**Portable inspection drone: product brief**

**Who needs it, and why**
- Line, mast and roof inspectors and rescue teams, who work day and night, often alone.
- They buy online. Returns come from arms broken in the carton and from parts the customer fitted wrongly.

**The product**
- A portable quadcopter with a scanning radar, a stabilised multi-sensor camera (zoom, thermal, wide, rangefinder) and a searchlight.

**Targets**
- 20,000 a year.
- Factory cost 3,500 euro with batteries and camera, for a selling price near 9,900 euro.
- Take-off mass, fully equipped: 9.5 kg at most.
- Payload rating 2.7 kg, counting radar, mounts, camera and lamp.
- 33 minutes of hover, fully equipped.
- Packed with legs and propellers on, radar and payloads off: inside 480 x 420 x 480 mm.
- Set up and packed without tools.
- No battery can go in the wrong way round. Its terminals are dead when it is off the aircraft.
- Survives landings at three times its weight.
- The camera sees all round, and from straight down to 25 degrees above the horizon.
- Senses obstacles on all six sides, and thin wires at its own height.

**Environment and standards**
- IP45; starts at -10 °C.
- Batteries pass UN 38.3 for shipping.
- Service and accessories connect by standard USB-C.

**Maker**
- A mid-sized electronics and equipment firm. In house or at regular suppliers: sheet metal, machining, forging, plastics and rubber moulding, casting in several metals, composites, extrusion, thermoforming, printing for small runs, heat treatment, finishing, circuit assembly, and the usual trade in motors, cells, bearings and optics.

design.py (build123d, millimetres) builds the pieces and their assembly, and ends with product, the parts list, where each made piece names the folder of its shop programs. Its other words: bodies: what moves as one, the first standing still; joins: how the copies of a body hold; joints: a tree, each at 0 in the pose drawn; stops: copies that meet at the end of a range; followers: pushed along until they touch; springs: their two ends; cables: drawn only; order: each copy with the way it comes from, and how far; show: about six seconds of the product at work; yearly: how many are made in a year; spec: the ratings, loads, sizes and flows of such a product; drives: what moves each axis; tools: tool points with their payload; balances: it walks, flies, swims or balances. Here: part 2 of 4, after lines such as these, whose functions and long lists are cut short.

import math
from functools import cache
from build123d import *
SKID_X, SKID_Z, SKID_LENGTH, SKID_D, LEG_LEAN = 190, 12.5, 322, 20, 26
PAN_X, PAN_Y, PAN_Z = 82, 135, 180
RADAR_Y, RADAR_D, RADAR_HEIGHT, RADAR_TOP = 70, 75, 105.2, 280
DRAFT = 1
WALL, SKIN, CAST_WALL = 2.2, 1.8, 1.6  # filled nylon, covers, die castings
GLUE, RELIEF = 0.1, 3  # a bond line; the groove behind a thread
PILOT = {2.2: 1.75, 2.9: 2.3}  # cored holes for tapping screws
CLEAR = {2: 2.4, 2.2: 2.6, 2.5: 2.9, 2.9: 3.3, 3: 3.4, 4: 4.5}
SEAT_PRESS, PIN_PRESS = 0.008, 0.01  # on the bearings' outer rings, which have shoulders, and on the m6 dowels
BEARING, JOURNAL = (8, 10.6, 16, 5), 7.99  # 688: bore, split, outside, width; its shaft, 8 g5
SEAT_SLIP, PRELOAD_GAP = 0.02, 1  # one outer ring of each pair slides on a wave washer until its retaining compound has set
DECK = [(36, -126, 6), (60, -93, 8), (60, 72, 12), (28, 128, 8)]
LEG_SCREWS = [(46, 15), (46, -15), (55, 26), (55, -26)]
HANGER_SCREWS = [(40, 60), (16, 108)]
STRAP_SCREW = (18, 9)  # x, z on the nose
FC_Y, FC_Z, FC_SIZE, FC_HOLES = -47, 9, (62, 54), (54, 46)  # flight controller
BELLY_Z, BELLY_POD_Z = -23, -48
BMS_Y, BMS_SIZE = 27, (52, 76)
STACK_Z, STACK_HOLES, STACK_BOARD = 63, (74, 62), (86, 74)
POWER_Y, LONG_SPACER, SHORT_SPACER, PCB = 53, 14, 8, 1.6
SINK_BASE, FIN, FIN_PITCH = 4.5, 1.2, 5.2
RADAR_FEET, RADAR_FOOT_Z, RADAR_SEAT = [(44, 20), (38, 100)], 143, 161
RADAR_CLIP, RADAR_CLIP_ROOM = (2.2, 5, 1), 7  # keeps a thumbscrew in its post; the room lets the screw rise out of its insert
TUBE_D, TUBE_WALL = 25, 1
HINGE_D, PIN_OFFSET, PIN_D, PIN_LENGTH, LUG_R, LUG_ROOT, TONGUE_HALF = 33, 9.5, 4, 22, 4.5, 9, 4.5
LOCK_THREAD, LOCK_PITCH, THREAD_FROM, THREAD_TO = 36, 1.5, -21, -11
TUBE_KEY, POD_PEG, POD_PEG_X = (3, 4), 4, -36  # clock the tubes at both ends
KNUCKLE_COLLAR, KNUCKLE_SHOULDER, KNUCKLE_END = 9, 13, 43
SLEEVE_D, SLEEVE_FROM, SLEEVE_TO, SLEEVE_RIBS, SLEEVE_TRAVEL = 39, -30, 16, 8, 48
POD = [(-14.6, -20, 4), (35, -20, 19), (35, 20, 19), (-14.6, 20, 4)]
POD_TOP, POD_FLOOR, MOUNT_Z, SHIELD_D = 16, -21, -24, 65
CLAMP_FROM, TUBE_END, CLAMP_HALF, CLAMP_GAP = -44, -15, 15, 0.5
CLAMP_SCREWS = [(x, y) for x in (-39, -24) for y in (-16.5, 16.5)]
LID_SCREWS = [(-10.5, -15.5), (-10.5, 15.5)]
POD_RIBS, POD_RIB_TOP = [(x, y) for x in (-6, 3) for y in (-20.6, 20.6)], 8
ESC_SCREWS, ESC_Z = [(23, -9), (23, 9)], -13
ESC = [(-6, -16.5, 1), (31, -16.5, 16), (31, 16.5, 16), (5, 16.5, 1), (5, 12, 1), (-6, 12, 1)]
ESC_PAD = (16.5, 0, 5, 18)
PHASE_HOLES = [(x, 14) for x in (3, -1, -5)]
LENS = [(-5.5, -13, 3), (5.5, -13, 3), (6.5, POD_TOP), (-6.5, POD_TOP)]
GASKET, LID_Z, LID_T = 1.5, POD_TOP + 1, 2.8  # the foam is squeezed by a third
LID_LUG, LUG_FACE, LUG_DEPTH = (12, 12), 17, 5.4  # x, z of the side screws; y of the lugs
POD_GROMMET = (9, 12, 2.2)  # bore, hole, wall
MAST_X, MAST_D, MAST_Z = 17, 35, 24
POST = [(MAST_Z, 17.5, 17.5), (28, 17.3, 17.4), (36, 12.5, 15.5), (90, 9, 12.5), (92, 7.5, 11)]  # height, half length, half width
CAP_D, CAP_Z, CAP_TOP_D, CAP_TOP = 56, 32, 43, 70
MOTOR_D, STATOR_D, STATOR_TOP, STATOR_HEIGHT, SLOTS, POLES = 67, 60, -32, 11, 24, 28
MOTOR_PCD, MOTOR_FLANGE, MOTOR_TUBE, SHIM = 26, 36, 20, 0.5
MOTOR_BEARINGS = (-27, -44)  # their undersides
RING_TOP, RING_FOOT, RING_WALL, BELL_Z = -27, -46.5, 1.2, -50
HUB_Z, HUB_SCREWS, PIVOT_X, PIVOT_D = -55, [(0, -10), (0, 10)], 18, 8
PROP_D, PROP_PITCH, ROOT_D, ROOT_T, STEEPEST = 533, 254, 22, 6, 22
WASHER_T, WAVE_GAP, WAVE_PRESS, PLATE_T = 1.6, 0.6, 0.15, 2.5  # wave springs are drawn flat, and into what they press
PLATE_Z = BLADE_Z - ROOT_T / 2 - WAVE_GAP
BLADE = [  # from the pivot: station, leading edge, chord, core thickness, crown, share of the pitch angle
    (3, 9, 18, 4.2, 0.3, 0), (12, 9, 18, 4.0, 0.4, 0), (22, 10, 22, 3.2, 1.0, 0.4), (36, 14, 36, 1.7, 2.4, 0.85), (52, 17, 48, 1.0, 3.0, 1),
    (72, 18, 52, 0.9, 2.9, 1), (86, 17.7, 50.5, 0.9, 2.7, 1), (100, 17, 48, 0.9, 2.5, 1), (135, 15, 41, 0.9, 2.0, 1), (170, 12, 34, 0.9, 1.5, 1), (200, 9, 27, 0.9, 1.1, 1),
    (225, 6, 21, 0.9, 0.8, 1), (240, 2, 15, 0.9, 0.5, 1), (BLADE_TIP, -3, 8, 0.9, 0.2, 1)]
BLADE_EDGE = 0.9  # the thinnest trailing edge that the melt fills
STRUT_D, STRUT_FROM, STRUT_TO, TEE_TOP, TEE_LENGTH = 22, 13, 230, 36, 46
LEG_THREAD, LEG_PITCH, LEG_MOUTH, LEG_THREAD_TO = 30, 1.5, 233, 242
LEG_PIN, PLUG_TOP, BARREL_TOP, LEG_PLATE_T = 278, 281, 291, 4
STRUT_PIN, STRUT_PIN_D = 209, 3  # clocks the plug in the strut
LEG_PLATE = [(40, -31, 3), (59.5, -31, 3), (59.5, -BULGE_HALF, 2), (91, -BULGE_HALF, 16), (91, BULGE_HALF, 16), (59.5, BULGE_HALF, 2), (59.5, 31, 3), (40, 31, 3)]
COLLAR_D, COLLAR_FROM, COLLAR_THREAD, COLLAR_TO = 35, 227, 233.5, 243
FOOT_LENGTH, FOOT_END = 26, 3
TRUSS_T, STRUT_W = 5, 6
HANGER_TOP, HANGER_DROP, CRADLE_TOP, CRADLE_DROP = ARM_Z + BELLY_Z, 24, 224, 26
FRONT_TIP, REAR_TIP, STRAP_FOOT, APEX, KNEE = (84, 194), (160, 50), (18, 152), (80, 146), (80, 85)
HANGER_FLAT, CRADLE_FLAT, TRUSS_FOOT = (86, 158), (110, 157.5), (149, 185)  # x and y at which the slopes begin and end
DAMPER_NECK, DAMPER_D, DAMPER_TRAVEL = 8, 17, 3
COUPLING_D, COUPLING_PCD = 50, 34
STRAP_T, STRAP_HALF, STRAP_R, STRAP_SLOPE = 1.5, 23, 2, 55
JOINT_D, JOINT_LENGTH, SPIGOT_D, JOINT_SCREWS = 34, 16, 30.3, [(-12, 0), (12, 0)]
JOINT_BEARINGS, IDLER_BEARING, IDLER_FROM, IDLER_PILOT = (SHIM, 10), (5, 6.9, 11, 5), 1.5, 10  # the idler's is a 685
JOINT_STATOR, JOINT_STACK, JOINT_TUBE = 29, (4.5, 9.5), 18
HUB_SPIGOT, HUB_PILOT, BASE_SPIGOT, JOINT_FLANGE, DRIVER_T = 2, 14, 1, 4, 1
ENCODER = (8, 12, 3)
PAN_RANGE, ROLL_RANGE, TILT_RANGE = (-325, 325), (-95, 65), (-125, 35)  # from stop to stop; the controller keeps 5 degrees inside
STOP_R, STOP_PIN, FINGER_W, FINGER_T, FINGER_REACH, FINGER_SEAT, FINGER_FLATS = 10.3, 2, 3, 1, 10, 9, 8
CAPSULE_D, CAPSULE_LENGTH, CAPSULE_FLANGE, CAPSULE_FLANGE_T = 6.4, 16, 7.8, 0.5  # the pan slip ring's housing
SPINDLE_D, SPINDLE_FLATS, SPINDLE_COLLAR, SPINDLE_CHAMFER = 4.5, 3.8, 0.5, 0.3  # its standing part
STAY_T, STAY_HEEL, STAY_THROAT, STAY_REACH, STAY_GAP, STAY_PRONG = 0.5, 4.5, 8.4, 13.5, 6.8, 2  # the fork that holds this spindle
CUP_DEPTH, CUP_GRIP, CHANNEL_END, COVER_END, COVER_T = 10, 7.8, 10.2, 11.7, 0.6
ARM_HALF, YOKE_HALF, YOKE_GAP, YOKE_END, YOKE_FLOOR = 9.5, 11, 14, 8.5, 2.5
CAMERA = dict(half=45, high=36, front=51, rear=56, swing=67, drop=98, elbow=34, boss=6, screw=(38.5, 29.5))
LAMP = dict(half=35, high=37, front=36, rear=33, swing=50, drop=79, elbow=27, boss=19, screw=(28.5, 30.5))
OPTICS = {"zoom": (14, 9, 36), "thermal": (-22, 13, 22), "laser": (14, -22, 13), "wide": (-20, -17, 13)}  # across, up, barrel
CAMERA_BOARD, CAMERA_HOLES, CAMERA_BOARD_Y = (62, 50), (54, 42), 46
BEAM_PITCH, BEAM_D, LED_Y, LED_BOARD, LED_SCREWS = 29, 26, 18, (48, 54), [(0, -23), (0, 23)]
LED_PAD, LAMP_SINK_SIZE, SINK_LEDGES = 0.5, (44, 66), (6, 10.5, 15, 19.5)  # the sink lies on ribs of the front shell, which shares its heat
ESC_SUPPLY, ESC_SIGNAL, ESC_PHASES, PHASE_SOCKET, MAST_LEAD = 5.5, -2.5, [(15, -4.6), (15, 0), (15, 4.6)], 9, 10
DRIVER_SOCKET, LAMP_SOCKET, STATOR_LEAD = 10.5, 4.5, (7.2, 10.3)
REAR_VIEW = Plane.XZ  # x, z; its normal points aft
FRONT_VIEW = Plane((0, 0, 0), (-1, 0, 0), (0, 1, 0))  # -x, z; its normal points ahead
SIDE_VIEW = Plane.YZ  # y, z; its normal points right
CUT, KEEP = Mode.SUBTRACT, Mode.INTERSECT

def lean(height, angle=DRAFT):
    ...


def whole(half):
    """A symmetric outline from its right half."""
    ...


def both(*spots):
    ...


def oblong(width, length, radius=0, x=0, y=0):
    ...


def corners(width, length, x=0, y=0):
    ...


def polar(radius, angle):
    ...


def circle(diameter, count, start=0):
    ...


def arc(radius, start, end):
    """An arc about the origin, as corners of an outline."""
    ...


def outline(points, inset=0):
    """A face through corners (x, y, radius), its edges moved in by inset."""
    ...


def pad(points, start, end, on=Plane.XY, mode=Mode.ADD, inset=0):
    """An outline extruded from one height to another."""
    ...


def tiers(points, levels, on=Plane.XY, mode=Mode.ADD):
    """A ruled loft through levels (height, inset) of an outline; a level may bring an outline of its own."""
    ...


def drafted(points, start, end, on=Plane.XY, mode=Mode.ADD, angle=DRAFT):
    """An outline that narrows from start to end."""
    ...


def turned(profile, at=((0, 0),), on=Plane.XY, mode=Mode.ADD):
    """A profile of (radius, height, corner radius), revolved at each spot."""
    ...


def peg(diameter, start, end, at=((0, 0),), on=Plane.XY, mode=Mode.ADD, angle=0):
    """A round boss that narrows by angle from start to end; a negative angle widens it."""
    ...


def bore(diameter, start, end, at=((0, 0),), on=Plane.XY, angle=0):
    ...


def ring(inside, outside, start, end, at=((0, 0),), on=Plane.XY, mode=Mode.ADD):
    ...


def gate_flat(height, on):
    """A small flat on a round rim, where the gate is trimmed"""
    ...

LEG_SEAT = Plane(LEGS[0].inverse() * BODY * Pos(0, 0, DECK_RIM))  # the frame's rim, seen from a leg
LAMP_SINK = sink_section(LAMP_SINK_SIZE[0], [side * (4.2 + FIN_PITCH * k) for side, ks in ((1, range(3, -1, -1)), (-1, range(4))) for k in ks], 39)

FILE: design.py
def make_lock_sleeve(machined=True):
    """Its cone draws the knuckle against the stub."""
    slide, barrel, outside = TUBE_D / 2 + 0.15, HINGE_D / 2 + 0.15, SLEEVE_D / 2
    with BuildPart() as sleeve:
        turned([(0, SLEEVE_FROM), (outside + 1.4, SLEEVE_FROM), (outside + 1.3, -23), (outside + 0.7, -22), (outside - 0.5, 9), (outside - 1.8, 10.5), (outside - 2, 13.5), (outside - 5, SLEEVE_TO), (0, SLEEVE_TO)])
        for k in range(SLEEVE_RIBS):
            tiers(oblong(4.4, 7, 1, outside - 0.2), [(SLEEVE_FROM, 0), (6, 0.6), (9, 1.7)], Plane.XY.rotated((0, 0, 360 * k / SLEEVE_RIBS)))
        turned([(0, SLEEVE_FROM), (18.8, SLEEVE_FROM), (18.35, SLEEVE_FROM + 1.5), (18.25, THREAD_FROM), (barrel + 0.35, THREAD_FROM),
                (barrel, KNUCKLE_COLLAR - 0.3), (slide, KNUCKLE_SHOULDER - 0.3), (slide, SLEEVE_TO), (0, SLEEVE_TO)], mode=CUT)
        if machined:
            bore(LOCK_THREAD, THREAD_FROM, THREAD_TO + RELIEF)  # thread and relief
    return sleeve.part


# ---- Motor pod
MOTOR_SCREWS = circle(MOTOR_PCD, 4, 45)
CRADLE_STEP = -33


def make_motor_pod(machined=True):
    shield, depth = SHIELD_D / 2, POD_TOP - POD_FLOOR
    block = lambda x, half: [(x, -half, 2), (TUBE_END + 1, -half), (TUBE_END + 1, half), (x, half, 2)]
    with BuildPart() as pod:
        turned([(0, MOUNT_Z), (shield - 2.2, MOUNT_Z), (shield - 1.6, MOUNT_Z - 2), (shield - 0.1, MOUNT_Z - 2), (shield, MOUNT_Z), (shield - 0.6, MOUNT_Z + 1.5), (19, POD_FLOOR + 1), (0, POD_FLOOR + 1)])
        gate_flat(shield - 0.3, FRONT_VIEW)
        tiers(None, [(MOUNT_Z, 0, block(CRADLE_STEP, CLAMP_HALF + 0.6)), (-CLAMP_GAP, 0, block(CRADLE_STEP - 0.8, CLAMP_HALF + 0.2))])
        with BuildSketch(SIDE_VIEW.offset(CLAMP_FROM)):
            Circle(CLAMP_HALF)
            with Locations((0, CLAMP_HALF - CLAMP_GAP)):
                Rectangle(3 * CLAMP_HALF, 2 * CLAMP_HALF, mode=CUT)
            with Locations((0, CLAMP_HALF)):
                Rectangle(CLAMP_HALF, CLAMP_HALF, mode=CUT)
        extrude(amount=CRADLE_STEP + 1 - CLAMP_FROM)
        peg(7, -CLAMP_GAP, -9, CLAMP_SCREWS[:2], angle=2)
        peg(6.4, -CLAMP_GAP, MOUNT_Z, CLAMP_SCREWS[2:], angle=-DRAFT)
        bore(TUBE_D, CLAMP_FROM, TUBE_END + 1, on=SIDE_VIEW)
        peg(POD_PEG - 0.05, -TUBE_D / 2 - 0.3, 1.8 - TUBE_D / 2, [(POD_PEG_X, 0)], angle=2)  # sets the rotor's cant
        split(bisect_by=Plane((CLAMP_FROM, 0, 0), z_dir=(1, 0, lean(1))))
        tiers(POD, [(MOUNT_Z, -lean(POD_TOP - MOUNT_Z, 0.8)), (POD_TOP, 0)])
        for x, y in POD_RIBS:
            drafted(oblong(3, 3, 1, x, y), MOUNT_Z, POD_RIB_TOP)
        drafted(oblong(11, 22, 3, -22.5), MOUNT_Z, -TUBE_D / 2 - 2, mode=CUT, angle=3)
        tiers(POD, [(POD_TOP, CAST_WALL), (POD_FLOOR, CAST_WALL + lean(depth, 1.5))], mode=CUT)
        for x, y in LID_SCREWS:
            drafted(oblong(6.6, 6.6, 2.6, x - 0.4, y + math.copysign(0.4, y)), POD_FLOOR - 0.3, POD_TOP, angle=0.6)
            drafted(oblong(7, 2.2, 0.8, LID_LUG[0], math.copysign(LUG_FACE + 1.2, y)), POD_TOP, POD_FLOOR - 0.3, angle=-0.6)
        peg(5, ESC_Z, POD_FLOOR - 0.3, ESC_SCREWS, angle=-3)
        drafted(oblong(ESC_PAD[2] + 0.8, ESC_PAD[3] + 0.8, 1.5, *ESC_PAD[:2]), POD_FLOOR - 0.3, ESC_Z - 2, angle=3)
        pad(LENS, 28, 40, SIDE_VIEW, CUT)
        bore(MOTOR_TUBE + 0.2, MOUNT_Z, POD_FLOOR, angle=-3)
        drafted(oblong(12, 4, 1.9, *PHASE_HOLES[1]), MOUNT_Z, POD_FLOOR, mode=CUT, angle=-3)
        bore(CLEAR[3], MOUNT_Z, POD_FLOOR, MOTOR_SCREWS, angle=-2)
        if machined:
            bore(POD_GROMMET[1], TUBE_END - 1, TUBE_END + 4, on=SIDE_VIEW)
            bore(CLEAR[2.2], -shield, shield, [LID_LUG], REAR_VIEW)
            bore(3, -CLAMP_GAP, -9, CLAMP_SCREWS)
            bore(2.5, POD_TOP, POD_TOP - 7, LID_SCREWS)
            bore(2, ESC_Z, ESC_Z - 5.5, ESC_SCREWS)
    return pod.part


CAP_SEAT, CAP_CLEAR = 10, 0.8


def make_clamp_cap():
    length = TUBE_END - CAP_CLEAR - CLAMP_FROM
    with BuildPart() as cap:
        tiers(None, [(CLAMP_GAP, 0, oblong(length, 2 * CLAMP_HALF, 1, CLAMP_FROM + length / 2)), (8.5, 0.2, oblong(length, 2 * CLAMP_HALF - 1, 1, CLAMP_FROM + length / 2)),
                     (CLAMP_HALF, 0.4, oblong(length, 16, 1, CLAMP_FROM + length / 2))])
        peg(7, CLAMP_GAP, CAP_SEAT, CLAMP_SCREWS, angle=1.5)
        bore(CLEAR[3], CLAMP_GAP, CAP_SEAT, CLAMP_SCREWS, angle=-1.5)
        bore(TUBE_D, CLAMP_FROM, TUBE_END, on=SIDE_VIEW)
    return cap.part


GASKET_WINDOW = [(-11.8, -10.8, 1), (-5.8, -10.8, 3), (-5.8, -LUG_FACE, 1), (31.8, -LUG_FACE, 15.8), (31.8, LUG_FACE, 15.8), (-5.8, LUG_FACE, 1), (-5.8, 10.8, 3), (-11.8, 10.8, 1)]


def make_pod_gasket():
    with BuildPart() as gasket:
        pad(POD, 0, GASKET)
        pad(GASKET_WINDOW, 0, GASKET, mode=CUT)
        bore(4.8, 0, GASKET, LID_SCREWS)
    return gasket.part


def make_tip_lens():
    with BuildPart() as lens:
        tiers(LENS, [(32.6, 0.03), (35, 0.03), (36.6, 2.2)], SIDE_VIEW)
    return lens.part


def make_pod_lid(machined=True):
    mast, radius = [(MAST_X, 0)], MAST_D / 2
    lugs = [oblong(5.6, LUG_DEPTH, 0.8, LID_LUG[0], side * (LUG_FACE - LUG_DEPTH / 2)) for side in (1, -1)]
    with BuildPart() as hollow:
        turned([(0, LID_Z), (radius - 2.2, LID_Z), (radius - 2.4, MAST_Z - 2), (radius - 3.8, MAST_Z + 0.7), (0, MAST_Z + 0.7)], mast)
        for lug in lugs:
            drafted(lug, LID_Z, MAST_Z + 1, mode=CUT, angle=-0.6)
    with BuildPart() as lid:
        tiers(POD, [(LID_Z, 0), (LID_Z + LID_T - 0.6, 0.05), (LID_Z + LID_T, 0.6)])
        turned([(0, LID_Z + 1), (radius - 0.2, LID_Z + 1), (radius - 0.3, MAST_Z), (radius - 1.7, MAST_Z), (radius - 1.9, MAST_Z + 2.5), (0, MAST_Z + 2.5)], mast)
        add(hollow.part, mode=CUT)
        bore(6, MAST_Z, MAST_Z + 3, [(MAST_LEAD, 0)])
        peg(4.8, POD_TOP, LID_Z, LID_SCREWS)  # stops that set the gasket's squeeze
        bore(CLEAR[2.5], POD_TOP, LID_Z + LID_T, LID_SCREWS)
        for lug in lugs:
            drafted(lug, LID_Z, LID_LUG[1] - 3.4, angle=0.6)
        if machined:
            bore(PILOT[2.2], -LUG_FACE, LUG_FACE, [LID_LUG], REAR_VIEW)
    return lid.part


def post_form(wall, mode):
    rows = POST if not wall else [*POST[:3], (POST[-1][0] - wall, *POST[3][1:])]
    loft([Plane.XY.offset(z) * outline(oblong(2 * a, 2 * b, a - 0.2), wall) for z, a, b in rows], ruled=True, mode=mode)


def make_antenna_post():
    with BuildPart() as post:
        post_form(0, Mode.ADD)
        post_form(1.5, CUT)
    return post.part


def make_antenna_tray():
    neck, rim = MAST_D / 2, CAP_D / 2
    with BuildPart() as tray:
        turned([(neck - 1.6, MAST_Z), (neck, MAST_Z), (neck + 0.2, CAP_Z - 3), (rim - 0.1, CAP_Z - 2), (rim, CAP_Z), (rim - 1.7, CAP_Z), (rim - 1.8, CAP_Z + 2), (rim - 3, CAP_Z + 2),
                (rim - 3.2, CAP_Z - 0.5), (11, CAP_Z - 0.5), (11, CAP_Z - 2.5), (neck - 1.7, CAP_Z - 2.5)])
    return tray.part


def make_antenna_cap():
    rim, top = CAP_D / 2, CAP_TOP_D / 2
    with BuildPart() as cap:
        turned([(rim - 1.6, CAP_Z), (rim, CAP_Z), (rim - 0.2, CAP_Z + 6), (rim - 2.3, CAP_Z + 8), (top, CAP_TOP, 3), (0, CAP_TOP), (0, CAP_TOP - 1.6),
                (top - 1.4, CAP_TOP - 1.6, 1.5), (rim - 3.8, CAP_Z + 7.2), (rim - 1.8, CAP_Z + 5)])
    return cap.part


# ---- Rotor drive
BEARING_TOP = MOTOR_BEARINGS[0] + BEARING[3]
FLANGE_FOOT = MOUNT_Z - 5
MOTOR_BASE = [(MOTOR_TUBE / 2 - 0.5, MOTOR_BEARINGS[1]), (MOTOR_TUBE / 2 - 0.02, MOTOR_BEARINGS[1] + 0.5), (MOTOR_TUBE / 2 - 0.02, STATOR_TOP), (10.8, STATOR_TOP), (10.8, FLANGE_FOOT),
              (MOTOR_FLANGE / 2, FLANGE_FOOT), (MOTOR_FLANGE / 2, MOUNT_Z), (MOTOR_TUBE / 2, MOUNT_Z), (MOTOR_TUBE / 2, BEARING_TOP - 0.5), (MOTOR_TUBE / 2 - 0.5, BEARING_TOP)]


def bearing_bore(bottom, second, top, sprung):
    """Two seats with lead-ins and the shoulder between them, from the top down; the sprung one, 0 above or 1 below, has room for its washer."""
    upper, lower = ((BEARING[2] + (SEAT_SLIP if k == sprung else -SEAT_PRESS)) / 2 for k in (0, 1))
    high, low, land = second - PRELOAD_GAP * (1 - sprung), bottom + BEARING[3] + PRELOAD_GAP * sprung, BEARING[2] / 2 - 1
    return [(upper + 0.3, top), (upper, top - 0.3), (upper, high), (land, high), (land, low), (lower, low), (lower, bottom + 0.3), (lower + 0.3, bottom)]


MOTOR_BORE = bearing_bore(MOTOR_BEARINGS[1], MOTOR_BEARINGS[0], BEARING_TOP, 0)


def make_motor_base():
    with BuildPart() as base:
        turned(MOTOR_BASE + MOTOR_BORE)
        bore(3, FLANGE_FOOT, MOUNT_Z, MOTOR_SCREWS)
        bore(3.2, FLANGE_FOOT, MOUNT_Z, PHASE_HOLES)
    return base.part


BELL_SPIGOT, BELL_HUB = MOTOR_D / 2 - RING_WALL - 0.03, BELL_Z + 5


def make_motor_bell(machined=True):
    rim, boss = MOTOR_D / 2, MOTOR_BEARINGS[1]
    with BuildPart() as bell:
        turned([(0, BELL_Z), (rim - 2.5, BELL_Z), (rim, RING_FOOT - 1.2), (rim, RING_FOOT), (BELL_SPIGOT, RING_FOOT), (BELL_SPIGOT, RING_FOOT + 1.7), (BELL_SPIGOT - 0.3, RING_FOOT + 2),
                (rim - 3, RING_FOOT + 2), (rim - 3.8, BELL_Z + 2), (15, BELL_Z + 2), (13.5, BELL_HUB), (5.4, BELL_HUB), (5.2, boss), (0, boss)])
        with BuildSketch(Plane.XY.offset(BELL_Z)):
            with PolarLocations(22.5, 6):
                RectangleRounded(11, 15, 4)
        extrude(amount=2, mode=CUT)
        if machined:
            bore(BEARING[0], BELL_Z, boss)
            bore(3, BELL_Z, BELL_HUB, HUB_SCREWS)
    return bell.part


SHAFT_TOP, SHAFT_THREAD = BEARING_TOP + SHIM - 0.2, 10
MOTOR_SHAFT = [(4.6, BELL_Z - 2), (5, BELL_Z - 1.6), (5, BELL_Z), (4.01, BELL_Z), (4.01, MOTOR_BEARINGS[1] - 0.5), (JOURNAL / 2, MOTOR_BEARINGS[1] - 0.2),
               (JOURNAL / 2, SHAFT_TOP - 0.3), (JOURNAL / 2 - 0.3, SHAFT_TOP)]


def make_motor_shaft():
    """0.02 tight in the bell, and a slip fit in the bearings, whose inner rings and spacer its screw clamps; its head centres the propeller."""
    with BuildPart() as shaft:
        turned([(0, BELL_Z - 2), *MOTOR_SHAFT, (0, SHAFT_TOP)])
        bore(4, SHAFT_TOP, SHAFT_TOP - SHAFT_THREAD)
    return shaft.part


PIVOTS = both((PIVOT_X, 0))


def make_propeller_hub(machined=True):
    with BuildPart() as hub:
        drafted([(28, -8, 7.5), (28, 8, 7.5), (0, 16, 20), (-28, 8, 7.5), (-28, -8, 7.5), (0, -16, 20)], BELL_Z, HUB_Z, angle=3)
        turned([(0, HUB_Z), (PIVOT_D / 2 + 0.05, HUB_Z), (PIVOT_D / 2 - 0.05, PLATE_Z + 0.3), (PIVOT_D / 2 - 0.3, PLATE_Z), (0, PLATE_Z)], PIVOTS)
        bore(10.1, BELL_Z, HUB_Z, angle=-2)
        bore(6.1, HUB_Z + 2, HUB_Z, HUB_SCREWS, angle=-3)
        bore(CLEAR[3], BELL_Z, HUB_Z, HUB_SCREWS, angle=-2)
        if machined:
            bore(4, BELL_Z, PLATE_Z, PIVOTS)
    return hub.part


CLAMP_PLATE = oblong(2 * PIVOT_X + 17, 17, 8)


def make_clamp_plate():
    with BuildPart() as plate:
        pad(CLAMP_PLATE, 0, PLATE_T)
        bore(CLEAR[4], 0, PLATE_T, PIVOTS)
        bore(8, 0, PLATE_T)
    return plate.part


def blade_sections():
    """For each station its leading and trailing edge (x, y, z), core and crown."""
    for x, nose, chord, core, crown, share in BLADE:
        slope = share * min(PROP_PITCH / (2 * math.pi * (x + PIVOT_X)), math.tan(math.radians(STEEPEST)))
        yield Vector(x, nose, nose * slope), Vector(x, nose - chord, (nose - chord) * slope), core, crown

@cache
def make_blade_ccw():
    """A cambered aerofoil with a round nose."""
    with BuildPart() as blade:
        faces = []
        for nose, tail, core, crown in blade_sections():
            edge, up = max(BLADE_EDGE, core - 1.2) / 2, Vector(1, 0, 0).cross(nose - tail).normalized()
            back = ((0, 0), (0, 0.8 * core + 0.4 * crown), (0.1, 0.5 * core + 1.7 * crown), (0.6, 0.6 * core + crown), (1, edge))
            face = ((0, 0), (0, -0.8 * core), (0.1, -0.5 * core), (0.6, -0.6 * core), (1, -edge))
            flanks = [Edge.make_bezier(*(nose + (tail - nose) * t + up * h for t, h in flank)) for flank in (back, face)]
            faces.append(Face(Wire([flanks[0], Edge.make_line(flanks[0] @ 1, flanks[1] @ 1), flanks[1]])))
        loft(faces)
        turned([(0, -ROOT_T / 2), (ROOT_D / 2 - 0.1, -ROOT_T / 2), (ROOT_D / 2, 0), (ROOT_D / 2 - 0.1, ROOT_T / 2), (0, ROOT_T / 2)], on=Plane.XY.rotated((0, 0, 180)))
        bore(PIVOT_D + 0.25, -ROOT_T / 2, ROOT_T / 2)
    return blade.part


def make_blade_cw():
    with BuildPart() as blade:
        add(make_blade_ccw())
        mirror(about=Plane.XZ, mode=Mode.REPLACE)
    return blade.part


# ---- Leg
LEG_SHOULDER = LEG_THREAD_TO + RELIEF
LEG_NOSE = [(LEG_THREAD / 2 - 1, LEG_MOUTH), (LEG_THREAD / 2, LEG_MOUTH + 1), (LEG_THREAD / 2, LEG_SHOULDER), (LEG_THREAD / 2 + 0.4, LEG_SHOULDER)]


def make_leg_socket(machined=True):
    down = -LEG_PLATE_T / math.cos(math.radians(LEG_LEAN))
    with BuildPart() as socket:
        turned([(0, LEG_MOUTH), *LEG_NOSE, (LEG_THREAD / 2 + 0.8, 276), (0, 276)])
        split(bisect_by=LEG_SEAT.offset(-1), keep=Keep.BOTTOM)
        extrude(LEG_SEAT * outline(LEG_PLATE), down, dir=(0, 0, 1))
        peg(26.6, 255, BARREL_TOP, angle=0.7)
        if machined:
            turned([(0, LEG_MOUTH), (STRUT_D / 2 + 0.5, LEG_MOUTH), (STRUT_D / 2, LEG_MOUTH + 0.5), (STRUT_D / 2, BARREL_TOP), (0, BARREL_TOP)], mode=CUT)
            ring(LEG_THREAD - 2.2, LEG_THREAD + 2, LEG_THREAD_TO, LEG_SHOULDER, mode=CUT)
            bore(CLEAR[3], 0, -LEG_PLATE_T, LEG_SCREWS, LEG_SEAT)
            bore(PIN_D - PIN_PRESS, -15, 15, [(0, LEG_PIN)], REAR_VIEW)
    return socket.part


PLUG_BORE, SPIGOT_BORE, PLUG_STEP = 17, 12, 245
LEG_PLUG = [(9.4, STRUT_TO - 28), (9.9, STRUT_TO - 27.5), (9.9, STRUT_TO, 0.8), (13.5, STRUT_TO), (13.5, LEG_MOUTH), (10.96, LEG_MOUTH), (10.96, PLUG_TOP - 0.8), (10.2, PLUG_TOP)]


def make_leg_plug():
    with BuildPart() as plug:
        turned([(SPIGOT_BORE / 2, LEG_PLUG[0][1]), *LEG_PLUG, (PLUG_BORE / 2, PLUG_TOP), (PLUG_BORE / 2, PLUG_STEP), (SPIGOT_BORE / 2, PLUG_STEP - lean((PLUG_BORE - SPIGOT_BORE) / 2, 20))])
        bore(STRUT_PIN_D - PIN_PRESS, -STRUT_D, STRUT_D, [(0, STRUT_PIN)], REAR_VIEW)
        pad(oblong(PIN_D + 0.1, 30), LEG_PIN - 2.5, PLUG_TOP, mode=CUT)  # takes the socket's cross pin
    return plug.part


def make_leg_collar(machined=True):
    with BuildPart() as collar:
        turned([(0, COLLAR_FROM), (COLLAR_D / 2 - 2, COLLAR_FROM), (COLLAR_D / 2 - 0.3, COLLAR_FROM + 2), (COLLAR_D / 2, COLLAR_TO), (0, COLLAR_TO)])
        drafted(oblong(3.4, 50, 1.5), COLLAR_TO, COLLAR_FROM + 2)
        bore(27.6, STRUT_TO, COLLAR_TO, angle=-DRAFT)
        bore(STRUT_D + 0.4, COLLAR_FROM, STRUT_TO)
        if machined:
            bore(LEG_THREAD, COLLAR_THREAD - RELIEF, COLLAR_TO)  # thread and relief
    return collar.part


def make_skid_tee():
    half, skid, strut = TEE_LENGTH / 2, SKID_D / 2 + 0.05, STRUT_D / 2 + 0.05
    with BuildPart() as tee:
        turned([(0, -half), (skid + 1.6, -half), (skid + 2.2, -12), (skid + 2.2, 12), (skid + 1.6, half), (0, half)], on=REAR_VIEW.rotated((0, 90, 0)))
        tiers(None, [(z, 0, oblong(2 * a, 2 * b, a - 0.2)) for z, a, b in ((3, 10.8, 18), (12, 12.9, 15.6), (17, 13.1, 13.6), (TEE_TOP, 12.9, 12.9))])
        turned([(0, TEE_TOP - 5), (strut + 1.8, TEE_TOP - 5), (strut + 2.5, TEE_TOP - 4), (strut + 2.5, TEE_TOP, 0.6), (0, TEE_TOP)])
        turned([(0, -half), (skid + 0.22, -half), (skid, 0), (skid + 0.22, half), (0, half)], on=REAR_VIEW, mode=CUT)
        bore(2 * strut, STRUT_FROM, TEE_TOP, angle=-0.55)
        bore(2 * strut - 3, 0, STRUT_FROM, angle=-0.55)
        drafted(oblong(TUBE_KEY[0], 2, 0, 0, strut - 0.4), STRUT_FROM, STRUT_FROM + TUBE_KEY[1])  # clocks the strut
    return tee.part


def make_skid_cap():
    """z = 0 is the skid's end."""
    length = FOOT_LENGTH - FOOT_END
    with BuildPart() as cap:
        turned([(0, FOOT_END), (SKID_Z, FOOT_END, 2), (SKID_Z, -12), (SKID_Z - 1, -length), (SKID_D / 2 - 0.2, -length), (SKID_D / 2 - 0.2, 0), (0, 0)])
    return cap.part


# ---- Gimbal bracket
def roof(flat, top, drop, mode):
    """All that lies under a truss's level middle, its slopes and its level tips."""
    plan = lambda x, y: [(x, 0), (x, y), (-x, y), (-x, 0)]
    with BuildPart() as under:
        tiers(None, [(top - drop, 0, plan(*TRUSS_FOOT)), (top, 0, plan(*flat))])
        pad(plan(REAR_TIP[0] + 7.7, 300), top - 100, top - drop)  # leaves a flat on the rear eyes for the gate
    add(under.part, mode=mode)


def truss(struts, eyes):
    """A plan of slim struts and round eyes (spot, diameter), mirrored about x = 0."""
    with BuildSketch() as plan:
        for side in (1, -1):
            for (x0, y0), (x1, y1) in struts:
                SlotCenterPoint((side * (x0 + x1) / 2, (y0 + y1) / 2), (side * x1, y1), STRUT_W)
            for (x, y), diameter in eyes:
                with Locations((side * x, y)):
                    Circle(diameter / 2)
    return plan.sketch


TIPS = both(FRONT_TIP, REAR_TIP)
PANS = [(-PAN_X, PAN_Y), (PAN_X, PAN_Y)]
COUPLING_SCREWS = [(x + u, y + v) for x, y in PANS for u, v in circle(COUPLING_PCD, 3, 90)]


def make_gimbal_hanger(machined=True):
    rear, front = HANGER_SCREWS
    struts = [(rear, (0, rear[1])), (STRAP_FOOT, (0, STRAP_FOOT[1])), (rear, front), (front, STRAP_FOOT), (front, APEX), (STRAP_FOOT, FRONT_TIP), (APEX, FRONT_TIP),
              (APEX, KNEE), (rear, KNEE), (KNEE, REAR_TIP), (rear, REAR_TIP)]
    with BuildPart() as hanger:
        extrude(truss(struts, [(rear, 12), (front, 12), (STRAP_FOOT, 11), (APEX, 10), (KNEE, 10), (FRONT_TIP, 16), (REAR_TIP, 16)]), HANGER_TOP + 1, dir=(0, 0, 1))
        roof(HANGER_FLAT, HANGER_TOP, HANGER_DROP, KEEP)
        roof(HANGER_FLAT, HANGER_TOP - TRUSS_T, HANGER_DROP, CUT)
        bore(DAMPER_NECK, 0, HANGER_TOP, TIPS)
        bore(CLEAR[3], 0, HANGER_TOP, both(*HANGER_SCREWS))
        if machined:
            bore(3, 0, HANGER_TOP, both(STRAP_FOOT))
    return hanger.part


def make_damper_cradle():
    pan, middle = PANS[1], (0, 100)
    struts = [((pan[0], pan[1] + 12), (0, pan[1] + 12)), (pan, middle), (middle, (100, 70)), ((100, 70), REAR_TIP), (pan, REAR_TIP), (pan, (100, 70)),
              ((pan[0] - 17, pan[1]), FRONT_TIP), ((pan[0] + 17, pan[1]), FRONT_TIP)]
    with BuildPart() as cradle:
        extrude(truss(struts, [(pan, 44), (middle, 10), ((100, 70), 10), (FRONT_TIP, 16), (REAR_TIP, 16)]), CRADLE_TOP + 1, dir=(0, 0, 1))
        roof(CRADLE_FLAT, CRADLE_TOP, CRADLE_DROP, KEEP)
        roof(CRADLE_FLAT, CRADLE_TOP - TRUSS_T, CRADLE_DROP, CUT)
        bore(DAMPER_NECK, 0, CRADLE_TOP, TIPS)
        bore(24, 0, CRADLE_TOP, PANS)
        bore(CLEAR[3], 0, CRADLE_TOP, COUPLING_SCREWS)
    return cradle.part


STRAP_TOE, STRAP_HEEL, STRAP_BACK = STRAP_FOOT[1] + 5, STRAP_FOOT[1] - 8, DECK[-1][1]
STRAP_KNEE, STRAP_TOP = (STRAP_HEEL - STRAP_BACK) * math.tan(math.radians(STRAP_SLOPE)), STRAP_SCREW[1] - BELLY_Z + 5
STRAP_WINDOW = (34, 16)


def make_hanger_strap():
    """Ties the hanger's front up to the nose; z = 0 is the hanger's top."""
    low, high = lean(STRAP_T, STRAP_SLOPE / 2), lean(STRAP_T, (90 - STRAP_SLOPE) / 2)
    slope = Plane((0, (STRAP_HEEL + STRAP_BACK) / 2, STRAP_KNEE / 2), (1, 0, 0), (0, STRAP_KNEE, STRAP_HEEL - STRAP_BACK))
    with BuildPart() as strap:
        pad([(STRAP_TOE, 0), (STRAP_TOE, STRAP_T), (STRAP_HEEL + low, STRAP_T, STRAP_R), (STRAP_BACK + STRAP_T, STRAP_KNEE + high, STRAP_R), (STRAP_BACK + STRAP_T, STRAP_TOP),
             (STRAP_BACK, STRAP_TOP), (STRAP_BACK, STRAP_KNEE, STRAP_R + STRAP_T), (STRAP_HEEL, 0, STRAP_R + STRAP_T)], -STRAP_HALF, STRAP_HALF, SIDE_VIEW)
        pad(oblong(*STRAP_WINDOW, 3), -1, STRAP_T + 1, slope, CUT)
        bore(CLEAR[3], 0, STRAP_T, both(STRAP_FOOT))
        bore(CLEAR[3], STRAP_BACK, STRAP_BACK + STRAP_T, both((STRAP_SCREW[0], STRAP_TOP - 5)), FRONT_VIEW)
    return strap.part


# ---- Gimbal joint, also the radar's
JOINT_BACK = JOINT_LENGTH + BASE_SPIGOT
JOINT_BASE = [(JOINT_TUBE / 2 - 0.3, JOINT_BEARINGS[0]), (JOINT_TUBE / 2 - 0.02, JOINT_BEARINGS[0] + 0.3), (JOINT_TUBE / 2 - 0.02, JOINT_STACK[1]), (9.8, JOINT_STACK[1]), (9.8, 11), (15.4, 11),
              (15.4, JOINT_LENGTH - JOINT_FLANGE), (JOINT_D / 2, JOINT_LENGTH - JOINT_FLANGE), (JOINT_D / 2, JOINT_LENGTH), (SPIGOT_D / 2, JOINT_LENGTH), (SPIGOT_D / 2, JOINT_BACK - 0.3), (SPIGOT_D / 2 - 0.3, JOINT_BACK)]
SHAFT_COLLAR, SHAFT_BORE = JOINT_BEARINGS[1] + BEARING[3], 6.5
STOP_FLOOR, FINGER_Z = SHAFT_COLLAR + 0.6, SHAFT_COLLAR + 0.8
ENCODER_Z = FINGER_Z + FINGER_T
SHAFT_END = ENCODER_Z + ENCODER[2]
JOINT_BORE = [(STOP_R, JOINT_BACK), (STOP_R, STOP_FLOOR), *bearing_bore(*JOINT_BEARINGS, STOP_FLOOR, 1)]
HUB_END, HUB_TOP, HUB_BORE = -5, 3, JOURNAL - 0.04  # the payload hangs on this press fit
JOINT_HUB = [(HUB_PILOT / 2 - 0.3, HUB_END), (HUB_PILOT / 2, HUB_END + 0.3), (HUB_PILOT / 2, -HUB_SPIGOT), (SPIGOT_D / 2 - 0.3, -HUB_SPIGOT), (SPIGOT_D / 2, 0.3 - HUB_SPIGOT), (SPIGOT_D / 2, 0),
             (JOINT_D / 2, 0), (JOINT_D / 2, 1.5), (JOINT_D / 2 - RING_WALL - 0.03, 1.5), (JOINT_D / 2 - RING_WALL - 0.03, HUB_TOP)]
HUB_DISH = [(JOINT_TUBE / 2 + 0.4, HUB_TOP), (JOINT_TUBE / 2 + 0.4, 0), (HUB_BORE / 2 + 0.3, 0), (HUB_BORE / 2, -0.3)]
JOINT_SHAFT = [(JOURNAL / 2 - 0.3, HUB_END), (JOURNAL / 2, HUB_END + 0.5), (JOURNAL / 2, SHAFT_COLLAR), (5.2, SHAFT_COLLAR), (5.2, FINGER_Z), (FINGER_SEAT / 2, FINGER_Z),
               (FINGER_SEAT / 2, ENCODER_Z), (ENCODER[0] / 2 - 0.02, ENCODER_Z), (ENCODER[0] / 2 - 0.02, SHAFT_END)]

# End stops, under the driver board. Roll and tilt: a finger on the shaft between two pins. Pan: a short finger takes a loose ring along to one pin.
STOP_LAG = math.degrees(math.asin((FINGER_W + STOP_PIN) / 2 / STOP_R))  # between a finger and the pin that it touches
STOP_ANGLES = (STOP_LAG - ROLL_RANGE[0], -STOP_LAG - ROLL_RANGE[1])
STOP_PINS = [polar(STOP_R, angle) for angle in STOP_ANGLES]
TILT_CLOCK = ROLL_RANGE[0] + TILT_RANGE[1] + 90  # the tilt hub is turned in its yoke, so that the same pins serve
TILT_SCREWS = [polar(x, TILT_CLOCK) for x, _ in JOINT_SCREWS]
RING_R, RING_SWING = 9, 180 - STOP_LAG
DOG = 180 + RING_SWING - PAN_RANGE[1]  # degrees that the pan finger's tooth and the ring's each span
FINGER_HOLE = [corner for turn in (0, 180) for corner in arc(FINGER_SEAT / 2 + 0.02, turn + 27, turn + 153)]
STOP_FINGER = whole([(6.2, -6.2, 6), (6.2, 3.5, 4), (FINGER_W / 2, 8.6, 0.5), (FINGER_W / 2, FINGER_REACH)])
PAN_FINGER = [*arc(5.7, 90 + DOG / 2, 450 - DOG / 2), polar(7, 90 - DOG / 2), polar(7, 90 + DOG / 2)]


def make_joint_base():
    with BuildPart() as base:
        turned(JOINT_BASE + JOINT_BORE)
        bore(2, 11, JOINT_BACK, JOINT_SCREWS)
        bore(3.6, 11, JOINT_BACK, [STATOR_LEAD])
        bore(STOP_PIN - PIN_PRESS, JOINT_STACK[1], JOINT_BACK, STOP_PINS)
    return base.part


def make_joint_hub():
    with BuildPart() as hub:
        turned([(HUB_BORE / 2, HUB_END), *JOINT_HUB, *HUB_DISH])
        bore(2, -HUB_SPIGOT, HUB_TOP, JOINT_SCREWS)
    return hub.part


def make_joint_shaft():
    """Hollow for the leads and their plugs. The hub is pressed on, its screws square to the flats, until it clamps shim, inner rings and spacer against the collar."""
    with BuildPart() as shaft:
        turned([(SHAFT_BORE / 2, HUB_END), *JOINT_SHAFT, (SHAFT_BORE / 2, SHAFT_END)])
        for x, _ in both((FINGER_FLATS / 2 + 1, 0)):
            pad(oblong(2, FINGER_SEAT, 0, x), FINGER_Z, ENCODER_Z, mode=CUT)
    return shaft.part


def make_stop_finger(shape=STOP_FINGER):
    with BuildPart() as finger:
        pad(shape, 0, FINGER_T)
        pad(FINGER_HOLE, 0, FINGER_T, mode=CUT)
    return finger.part


def make_pan_finger():
    return make_stop_finger(PAN_FINGER)


def make_stop_ring():
    """z = 0 is the floor that it lies on; its lip runs in the mouth of the bearing's seat."""
    top = ENCODER_Z - STOP_FLOOR
    with BuildPart() as loose:
        turned([(7.15, -0.5), (7.9, -0.5), (7.9, -0.3), (8.2, 0), (RING_R, 0), (RING_R, top), (7.15, top)])
        pad([polar(r, -90 + side * DOG / 2) for r, side in ((5.95, 1), (5.95, -1), (8, -1), (8, 1))], 0, top)
        pad(oblong(2, FINGER_W, 0, 1 - FINGER_REACH), 0, top, Plane.XY.rotated((0, 0, STOP_ANGLES[0])))
    return loose.part


def flatted(diameter, across):
    """A circle with two flats, as corners of an outline."""
    start = math.degrees(math.acos(across / diameter))
    return [corner for turn in (0, 180) for corner in arc(diameter / 2, turn + start, turn + 180 - start)]


# The pan slip ring hangs in the shaft's bore by its flange and turns with it; its spindle stands still.
CAPSULE_END, CAPSULE_TOP = SHAFT_END - CAPSULE_LENGTH, SHAFT_END + CAPSULE_FLANGE_T
STAY_Z = CAPSULE_TOP + SPINDLE_COLLAR
SPINDLE_TOP = STAY_Z + STAY_T + SPINDLE_CHAMFER
STAY = whole([(STAY_GAP / 2 + STAY_PRONG, -STAY_HEEL, 4), (STAY_GAP / 2 + STAY_PRONG, STAY_REACH, 0.8), (STAY_GAP / 2, STAY_REACH, 0.8), (STAY_GAP / 2, STAY_THROAT, 3)])
STAY_HOLE = flatted(SPINDLE_D + 2 * GLUE, SPINDLE_FLATS + 2 * GLUE)


def make_slip_ring_stay():
    """Sits on the spindle's flats; its fork takes a screw boss of the coupling plug with play, so that it holds the spindle without pushing it aside."""
    with BuildPart() as stay:
        pad(STAY, 0, STAY_T)
        pad(STAY_HOLE, 0, STAY_T, mode=CUT)
    return stay.part


IDLER = [(9.5, IDLER_FROM), (10, IDLER_FROM + 0.5), (10, JOINT_LENGTH - JOINT_FLANGE), (JOINT_D / 2, JOINT_LENGTH - JOINT_FLANGE), (JOINT_D / 2, JOINT_LENGTH)]
IDLER_SEAT, IDLER_TO = (IDLER_BEARING[2] - SEAT_PRESS) / 2, IDLER_FROM + IDLER_BEARING[3]
IDLER_BORE = [(4.5, JOINT_LENGTH), (4.5, IDLER_TO), (IDLER_SEAT, IDLER_TO), (IDLER_SEAT, IDLER_FROM + 0.3), (IDLER_SEAT + 0.3, IDLER_FROM)]
PIN_SEAT = -HUB_SPIGOT - YOKE_FLOOR
IDLER_PIN = [(6.5, PIN_SEAT - 1.5), (6.5, PIN_SEAT), (IDLER_PILOT / 2, PIN_SEAT), (IDLER_PILOT / 2, -HUB_SPIGOT), (3.4, -HUB_SPIGOT), (3.4, IDLER_FROM), (2.495, IDLER_FROM),
             (2.495, IDLER_TO), (2.1, IDLER_TO + 0.5)]


def make_idler_housing():
    with BuildPart() as housing:
        turned(IDLER + IDLER_BORE)
    return housing.part


def make_idler_pin():
    with BuildPart() as pin:
        turned([(0, IDLER_PIN[0][1]), *IDLER_PIN, (0, IDLER_PIN[-1][1])])
    return pin.part


def cup_outside(on, taper=0):
    """The round end of a link, whose rim lies on the plane and takes a joint's spigot."""
    turned([(0, 0), (JOINT_D / 2, 0), (JOINT_D / 2 - taper, -CUP_DEPTH, 1.5), (0, -CUP_DEPTH)], on=on)


def cup_inside(on):
    bore(SPIGOT_D + 0.3, 0, 2 - CUP_DEPTH, on=on, angle=2)
    for x, _ in JOINT_SCREWS:
        drafted(oblong(7, 6.4, 2.8, x * 1.04), 1.7 - CUP_DEPTH, -HUB_SPIGOT, on, angle=3)
    bore(CLEAR[2] + 0.2, -CUP_GRIP, 0, JOINT_SCREWS, on, angle=-DRAFT)
    bore(4.2, -CUP_GRIP, -CUP_DEPTH - 1, JOINT_SCREWS, on, angle=-2)


def arm_path(size, end):
    """The pan arm seen from the side, from the pan cup down to the roll cup; it stops short of both axes by end."""
    back, foot = -(size["swing"] + JOINT_LENGTH + 2 * CUP_DEPTH) + 0.3, end - size["drop"]
    return [(-end, -0.5), (-24, -0.5, 8), (back, -size["elbow"], 12), (back, foot), (back + 9.2, foot), (back + 9.2, 20 - size["drop"], 3), (back + 13, 27 - size["drop"], 3),
            (back + 13, -size["elbow"] - 8, 4), (-21, 0.3 - CUP_DEPTH, 3), (-end, 0.3 - CUP_DEPTH)]


def roll_seat(size):
    return Plane((0, -size["swing"] - CUP_DEPTH - JOINT_LENGTH, -size["drop"]), (1, 0, 0), (0, 1, 0))


def pan_arm(size):
    """Origin on the pan axis at the cup's rim; the leads run in a channel that is open to the right."""
    with BuildPart() as arm:
        tiers(arm_path(size, 8), [(-ARM_HALF, 1), (1 - ARM_HALF, 0.2), (0, 0), (ARM_HALF, 0.2)], SIDE_VIEW)
        for seat in (Plane.XY, roll_seat(size)):
            cup_outside(seat)
            cup_inside(seat)
        pad(arm_path(size, COVER_END), ARM_HALF, JOINT_D, SIDE_VIEW, CUT, inset=0.2)
        peg(size["boss"], -CUP_DEPTH, -CUP_DEPTH - 0.8, on=roll_seat(size), angle=30)
        tiers(arm_path(size, CHANNEL_END), [(ARM_HALF, 1.8), (CAST_WALL - ARM_HALF, 2.2)], SIDE_VIEW, CUT)
    return arm.part


def arm_cover(size):
    with BuildPart() as cover:
        pad(arm_path(size, COVER_END), 0, COVER_T, inset=0.4)
    return cover.part


def yoke_path(size, end):
    """The yoke's right half from above, from the roll cup to the tilt cup."""
    inner, front = size["half"] + YOKE_GAP + 0.3, -size["swing"] - 0.3
    outer, back = inner + YOKE_END - 0.6, front - CUP_DEPTH
    return [(end, back), (outer - 16, back, 10), (outer, back + 20, 10), (outer, -end), (inner, -end), (inner, front + 14, 5), (inner - 12, front, 5), (end, front)]


def yoke_seats(size):
    """The planes of the roll cup's rim and of the two tilt cups' backs."""
    x = size["half"] + YOKE_GAP
    return Plane((0, -size["swing"] - CUP_DEPTH, 0), (0, 0, 1), (0, -1, 0)), *(Plane((side * x, 0, 0), (0, 0, 1), (side, 0, 0)) for side in (1, -1))


def yoke(size):
    """Origin where roll and tilt axes cross; the channels are open upward."""
    roll, *ends = yoke_seats(size)
    sided = lambda side, end: [(side * x, *rest) for x, *rest in yoke_path(size, end)]
    with BuildPart() as fork:
        for side in (1, -1):
            tiers(sided(side, 8), [(-YOKE_HALF, 1), (1 - YOKE_HALF, 0.2), (0, 0), (YOKE_HALF, 0.2)])
        cup_outside(roll)
        cup_inside(roll)
        bore(JOINT_D + 0.6, 0, 1, on=roll)
        for end, pilot in zip(ends, (HUB_PILOT, IDLER_PILOT)):
            peg(JOINT_D, 0, YOKE_END, on=end)
            bore(SPIGOT_D + 0.3, YOKE_END, YOKE_FLOOR, on=end, angle=2)
            bore(pilot + 0.1, 0, YOKE_FLOOR, on=end)
        bore(CLEAR[2] + 0.2, 0, YOKE_FLOOR, TILT_SCREWS, ends[0])
        for side in (1, -1):
            pad(sided(side, COVER_END), YOKE_HALF, JOINT_D, mode=CUT, inset=0.2)
            tiers(sided(side, CHANNEL_END), [(YOKE_HALF, 1.8), (CAST_WALL - YOKE_HALF, 2.2)], mode=CUT)
    return fork.part


def yoke_cover(size):
    with BuildPart() as cover:
        pad(yoke_path(size, COVER_END), 0, COVER_T, inset=0.4)
    return cover.part


def make_camera_arm():
    return pan_arm(CAMERA)


def make_lamp_arm():
    return pan_arm(LAMP)


def make_camera_arm_cover():
    return arm_cover(CAMERA)


def make_lamp_arm_cover():
    return arm_cover(LAMP)


def make_camera_yoke():
    return yoke(CAMERA)


def make_lamp_yoke():
    return yoke(LAMP)


def make_camera_yoke_cover():
    return yoke_cover(CAMERA)


def make_lamp_yoke_cover():
    return yoke_cover(LAMP)


def make_yoke_cap():
    with BuildPart() as cap:
        turned([(0, 0), (SPIGOT_D / 2 - 1.1, 0), (SPIGOT_D / 2 - 1, -1.5), (SPIGOT_D / 2, -1.5), (SPIGOT_D / 2, 0), (JOINT_D / 2, 0), (JOINT_D / 2, 0.7), (JOINT_D / 2 - 1.5, 1.3),
                (5.4, 1.3), (5, 1.7), (3.4, 1.7), (3, 1), (0, 1)])
    return cap.part


# ---- Payload shells: z from the seam through the tilt axis outward, y up
SHELL_GRIP, SEAT_RIBS, SEAM_SEAL, SEAM_GAP = 3, (-11, 0, 11), 0.7, 0.5


def shell_plan(size):
    return oblong(2 * size["half"], 2 * size["high"], 8)


def shell_form(size, depth, wall, mode, step=0):
    plan, taper = shell_plan(size), lean(depth)
    if step:
        levels = [(depth - step - 2 - wall / 2, taper + wall), (depth - step - wall, taper + 2.5 + wall), (depth - wall, taper + 3 + wall)]
    else:
        levels = [(depth - 4 - wall / 2, taper + wall), (depth - wall, taper + 4 + wall / 2)]
    tiers(plan, [(0, wall), *levels], mode=mode)


def half_shell(size, depth, post, step=0):
    """A cup with screw posts in its corners, and half of the ribbed seats of the tilt joint's base and the idler."""
    shell_form(size, depth, 0, Mode.ADD, step)
    with BuildPart() as room:
        shell_form(size, depth, CAST_WALL, Mode.ADD, step)
        for x, y in corners(*(2 * (v - post + 10) for v in size["screw"])):
            drafted(oblong(20, 20, post, x, y), 0, depth, mode=CUT, angle=-0.6)
        for x, y in both(*((size["half"], y) for y in SEAT_RIBS)):
            drafted(oblong(2 * JOINT_FLANGE, 1.4, 0.4, x, y), 0, depth, mode=CUT, angle=-0.6)
    add(room.part, mode=CUT)
    bore(JOINT_D + GLUE, -size["half"] - 1, size["half"] + 1, on=SIDE_VIEW)


def shell_screws(size):
    return corners(2 * size["screw"][0], 2 * size["screw"][1])


def front_shell(size, machined, step=0):
    half_shell(size, size["front"], 2.8, step)
    if machined:
        bore(2.5, 0, 7, shell_screws(size))


def rear_shell(size):
    half_shell(size, size["rear"], 4.4)
    bore(5.2, SHELL_GRIP, size["rear"], shell_screws(size), angle=-0.8)
    bore(CLEAR[2.5], 0, SHELL_GRIP, shell_screws(size))


OPTIC_SEAT = CAMERA["front"] - 6


def make_camera_front(machined=True):
    face = CAMERA["front"]
    with BuildPart() as shell:
        front_shell(CAMERA, machined, step=6)
        for x, y, barrel in OPTICS.values():
            peg(barrel + 4.4, OPTIC_SEAT, face - 1, [(x, y)], angle=-3)
        for x, y, barrel in OPTICS.values():
            bore(barrel + GLUE, face - 1, OPTIC_SEAT, [(x, y)], angle=-DRAFT)
            bore(barrel + 2 + 2 * GLUE, face - 1, face, [(x, y)])
    return shell.part


def make_camera_rear(machined=True):
    with BuildPart() as shell:
        rear_shell(CAMERA)
        for k in range(-5, 6):
            tiers(oblong(2.6, 3, 0.5, 4.6 * k, CAMERA["high"] + 0.2), [(0, 0), (46, 0.45, oblong(2.6, 3.6, 0.5, 4.6 * k, CAMERA["high"] - 0.4))])  # cooling ribs
        peg(5, CAMERA_BOARD_Y, CAMERA["rear"] - 1, corners(*CAMERA_HOLES), angle=-2)
        with BuildPart() as rebate:  # takes the seal; the screw posts set its squeeze
            pad(shell_plan(CAMERA), 0, SEAM_GAP, inset=-3)
            pad(shell_plan(CAMERA), 0, SEAM_GAP, mode=CUT, inset=CAST_WALL + 0.2)
        add(rebate.part, mode=CUT)
        if machined:
            bore(2, CAMERA_BOARD_Y, CAMERA_BOARD_Y + 5.5, corners(*CAMERA_HOLES))
    return shell.part


BEAMS = corners(BEAM_PITCH, BEAM_PITCH)
LAMP_OUTLET = whole([(20, 0), (19.5, 13, 2), (2, 13, 2), (1.5, 29.5, 1)])  # in the underside: the fan's air leaves by it, and water when the lamp points down
LAMP_FLOOR = Plane((0, CAST_WALL - LAMP["high"], 0), (-1, 0, 0), (0, 1, -lean(1, 1.15)))


def make_lamp_front(machined=True):
    face = LAMP["front"]
    with BuildPart() as shell:
        front_shell(LAMP, machined)
        peg(5, LED_Y + PCB, face - 1, LED_SCREWS, angle=-1.5)
        with BuildPart() as ledges:
            for x, y in both(*((x, side * (LAMP["high"] - 4)) for x in SINK_LEDGES for side in (1, -1))):
                drafted(oblong(1.8, 8, 0.5, x, y), LED_Y - LED_PAD, face, angle=-DRAFT)
            shell_form(LAMP, face, CAST_WALL / 2, KEEP)
        add(ledges.part)
        pad(LAMP_OUTLET, -LAMP["high"] - 1, 2.6 - LAMP["high"], FRONT_VIEW, CUT)
        bore(BEAM_D + GLUE, face - CAST_WALL, face, BEAMS)
        if machined:
            bore(2.5, LED_Y + PCB, LED_Y + PCB + 7.5, LED_SCREWS)
    return shell.part


def make_lamp_rear():
    with BuildPart() as shell:
        rear_shell(LAMP)
        with BuildSketch(Plane.XY.offset(LAMP["rear"])):
            with GridLocations(0, 5, 1, 5):
                SlotOverall(24, 2.6)  # the fan's inlet, behind the roll joint
        extrude(amount=-CAST_WALL, mode=CUT)
        with BuildSketch(Plane.XY.offset(LAMP["rear"])):
            with Locations((0, 21), (0, 26), (0, -21)):
                SlotOverall(36, 2.6)
        extrude(amount=-0.4, mode=CUT)
    return shell.part


def make_lamp_sink():
    with BuildPart() as sink:
        pad(LAMP_SINK, -LAMP_SINK_SIZE[1] / 2, LAMP_SINK_SIZE[1] / 2)
        bore(CLEAR[2.5], 0, SINK_BASE, LED_SCREWS, FRONT_VIEW)
    return sink.part


# ---- Radar: on its own axis, at fuselage heights
RADAR_POSTS = both(*((x, y - RADAR_Y) for x, y in RADAR_FEET))
RADAR_SCREWS = [(0, -20), (0, 20)]
RADAR_RIM = RADAR_TOP - RADAR_HEIGHT
RADAR_CUP = Plane.XY.offset(RADAR_SEAT + CUP_DEPTH)
RADAR_HUB = RADAR_SEAT + CUP_DEPTH + JOINT_LENGTH
RADAR_LEAD, RADAR_GROMMET, SLIP_RING_Z = (0, 10), (3, 7), RADAR_SEAT + 4.2  # the grommet's hole lets the lead's plug through
ARRAY, ARRAY_Z, ARRAY_SCREWS = (54, 8, 70), 50, both((7, 50))


def make_radar_bracket():
    under = RADAR_SEAT - TRUSS_T
    with BuildPart() as bracket:
        extrude(Plane.XY.offset(under) * truss([((0, 0), post) for post in RADAR_POSTS[::2]], [((0, 0), 50)]), TRUSS_T, dir=(0, 0, 1))
        turned([(0, RADAR_FOOT_Z), (4.4, RADAR_FOOT_Z), (5.2, under + TRUSS_T / 2), (5, RADAR_SEAT + 2), (0, RADAR_SEAT + 2)], RADAR_POSTS)
        pocket, ledge = RADAR_CLIP[1] / 2 + 0.15, RADAR_FOOT_Z + RADAR_CLIP_ROOM
        turned([(0, RADAR_FOOT_Z), (pocket + 0.1, RADAR_FOOT_Z), (pocket, ledge), (1.9, ledge), (1.7, under + TRUSS_T / 2), (1.8, RADAR_SEAT + 2), (0, RADAR_SEAT + 2)], RADAR_POSTS, mode=CUT)
        gate_flat(RADAR_POSTS[0][0] + 5.05, SIDE_VIEW)
        bore(31, under, RADAR_SEAT)
        bore(CLEAR[3], under, RADAR_SEAT, RADAR_SCREWS)
    return bracket.part


def make_radar_base(machined=True):
    rim, floor = RADAR_D / 2, RADAR_SEAT + 2
    with BuildPart() as base:
        turned([(0, RADAR_SEAT), (26, RADAR_SEAT), (27, RADAR_RIM - 6), (rim - 0.05, RADAR_RIM - 2), (rim, RADAR_RIM), (rim - 1.9, RADAR_RIM), (rim - 2, RADAR_RIM + 3), (rim - 3.4, RADAR_RIM + 3),
                (rim - 3.7, RADAR_RIM - 1.4), (25.3, RADAR_RIM - 4.7), (24.4, floor), (0, floor)])
        gate_flat(rim - 0.2, SIDE_VIEW)
        peg(JOINT_D + 0.6, floor - 1, RADAR_SEAT + CUP_DEPTH, angle=2)
        peg(7.4, RADAR_SEAT + 7, floor - 1, RADAR_SCREWS, angle=-3)
        cup_inside(RADAR_CUP)
        bore(RADAR_GROMMET[1], RADAR_SEAT, floor, [RADAR_LEAD])
        if machined:
            bore(3, RADAR_SEAT, RADAR_SEAT + 7, RADAR_SCREWS)
    return base.part


def make_radome():
    rim = RADAR_D / 2
    top = rim - lean(RADAR_HEIGHT, 0.7)
    with BuildPart() as dome:
        turned([(rim - SKIN, RADAR_RIM), (rim, RADAR_RIM), (top, RADAR_TOP, 5), (0, RADAR_TOP), (0, RADAR_TOP - SKIN), (top - SKIN, RADAR_TOP - SKIN, 3.2)])
    return dome.part

def make_array_carrier():
    """z = 0 is the hub's shoulder; the antenna array stands on the axis, against its wall."""
    seat, wall = Plane((0, 0, 0), (0, 1, 0), (0, 0, -1)), -ARRAY[1] / 2
    with BuildPart() as carrier:
        cup_outside(seat, 0.2)
        cup_inside(seat)
        tiers(None, [(z, 0, oblong(width, front - back, 0.5, y=wall + (front + back) / 2)) for z, width, back, front in ((CUP_DEPTH - 1, 26, -3.1, 1), (14, 25.6, -3, 0), (58, 22, -2.45, 0))])
        bore(CLEAR[2], wall - 3, wall, ARRAY_SCREWS, FRONT_VIEW)
        bore(5, 0, CUP_DEPTH)
    return carrier.part


# ---- Bare circuit boards
def board(points, holes=(), screw=2, thickness=PCB):
    with BuildPart() as bare:
        pad(points, 0, thickness)
        if holes:
            bore(screw + 0.2, 0, thickness, holes)
    return bare.part


def make_power_board():
    return board(oblong(*STACK_BOARD, 3), corners(*STACK_HOLES), 3)


def make_main_board():
    return board(oblong(*STACK_BOARD, 3), corners(*STACK_HOLES), 3)


def make_flight_controller():
    return board(oblong(*FC_SIZE, 3), corners(*FC_HOLES), 2.2)


def make_battery_board():
    return board(oblong(*BMS_SIZE, 3))


def make_speed_controller():
    return board(ESC, ESC_SCREWS)


def make_camera_board():
    return board(oblong(*CAMERA_BOARD, 3), corners(*CAMERA_HOLES))


def make_searchlight_board():
    return board(oblong(*LED_BOARD, 4), LED_SCREWS, 2.5)


def make_beacon_board():
    with BuildPart() as bare:
        peg(24, 0, DRIVER_T)
    return bare.part


def make_joint_driver():
    with BuildPart() as bare:
        ring(ENCODER[1] + 0.6, SPIGOT_D - 0.5, 0, DRIVER_T)
        bore(2.2, 0, DRIVER_T, JOINT_SCREWS)
    return bare.part


# ---- Standard parts
def screw(d, length, head, key, point=None):
    """A shank along -z under a head's profile, with a hexagon socket."""
    tip = point or (0.38 * d, 0.12 * d)
    with BuildPart() as part:
        turned([(0, -length), (tip[0], -length), (d / 2, tip[1] - length), (d / 2, 0), *head, (0, head[-1][1])])
        pad(circle(key / math.cos(math.pi / 6), 6), head[-1][1] * 0.45, head[-1][1], mode=CUT)
    return part.part


@cache
def cap_screw(d, length):
    radius = {2: 1.9, 2.5: 2.25, 3: 2.75, 4: 3.5}[d]
    return screw(d, length, [(radius, 0), (radius, 0.9 * d), (radius - 0.08 * d, d)], {2: 1.5, 2.5: 2, 3: 2.5, 4: 3}[d])


@cache
def button_screw(d, length):
    return screw(d, length, [(0.95 * d, 0), (0.95 * d, 0.08 * d), (0.86 * d, 0.22 * d), (0.42 * d, 0.55 * d)], {2.5: 1.5, 3: 2, 4: 2.5}[d])


@cache
def tapping_screw(d, length):
    return screw(d, length, [(0.95 * d, 0), (0.95 * d, 0.48 * d), (0.63 * d, 0.83 * d)], 0.7 * d, (0.1 * d, 0.8 * d))
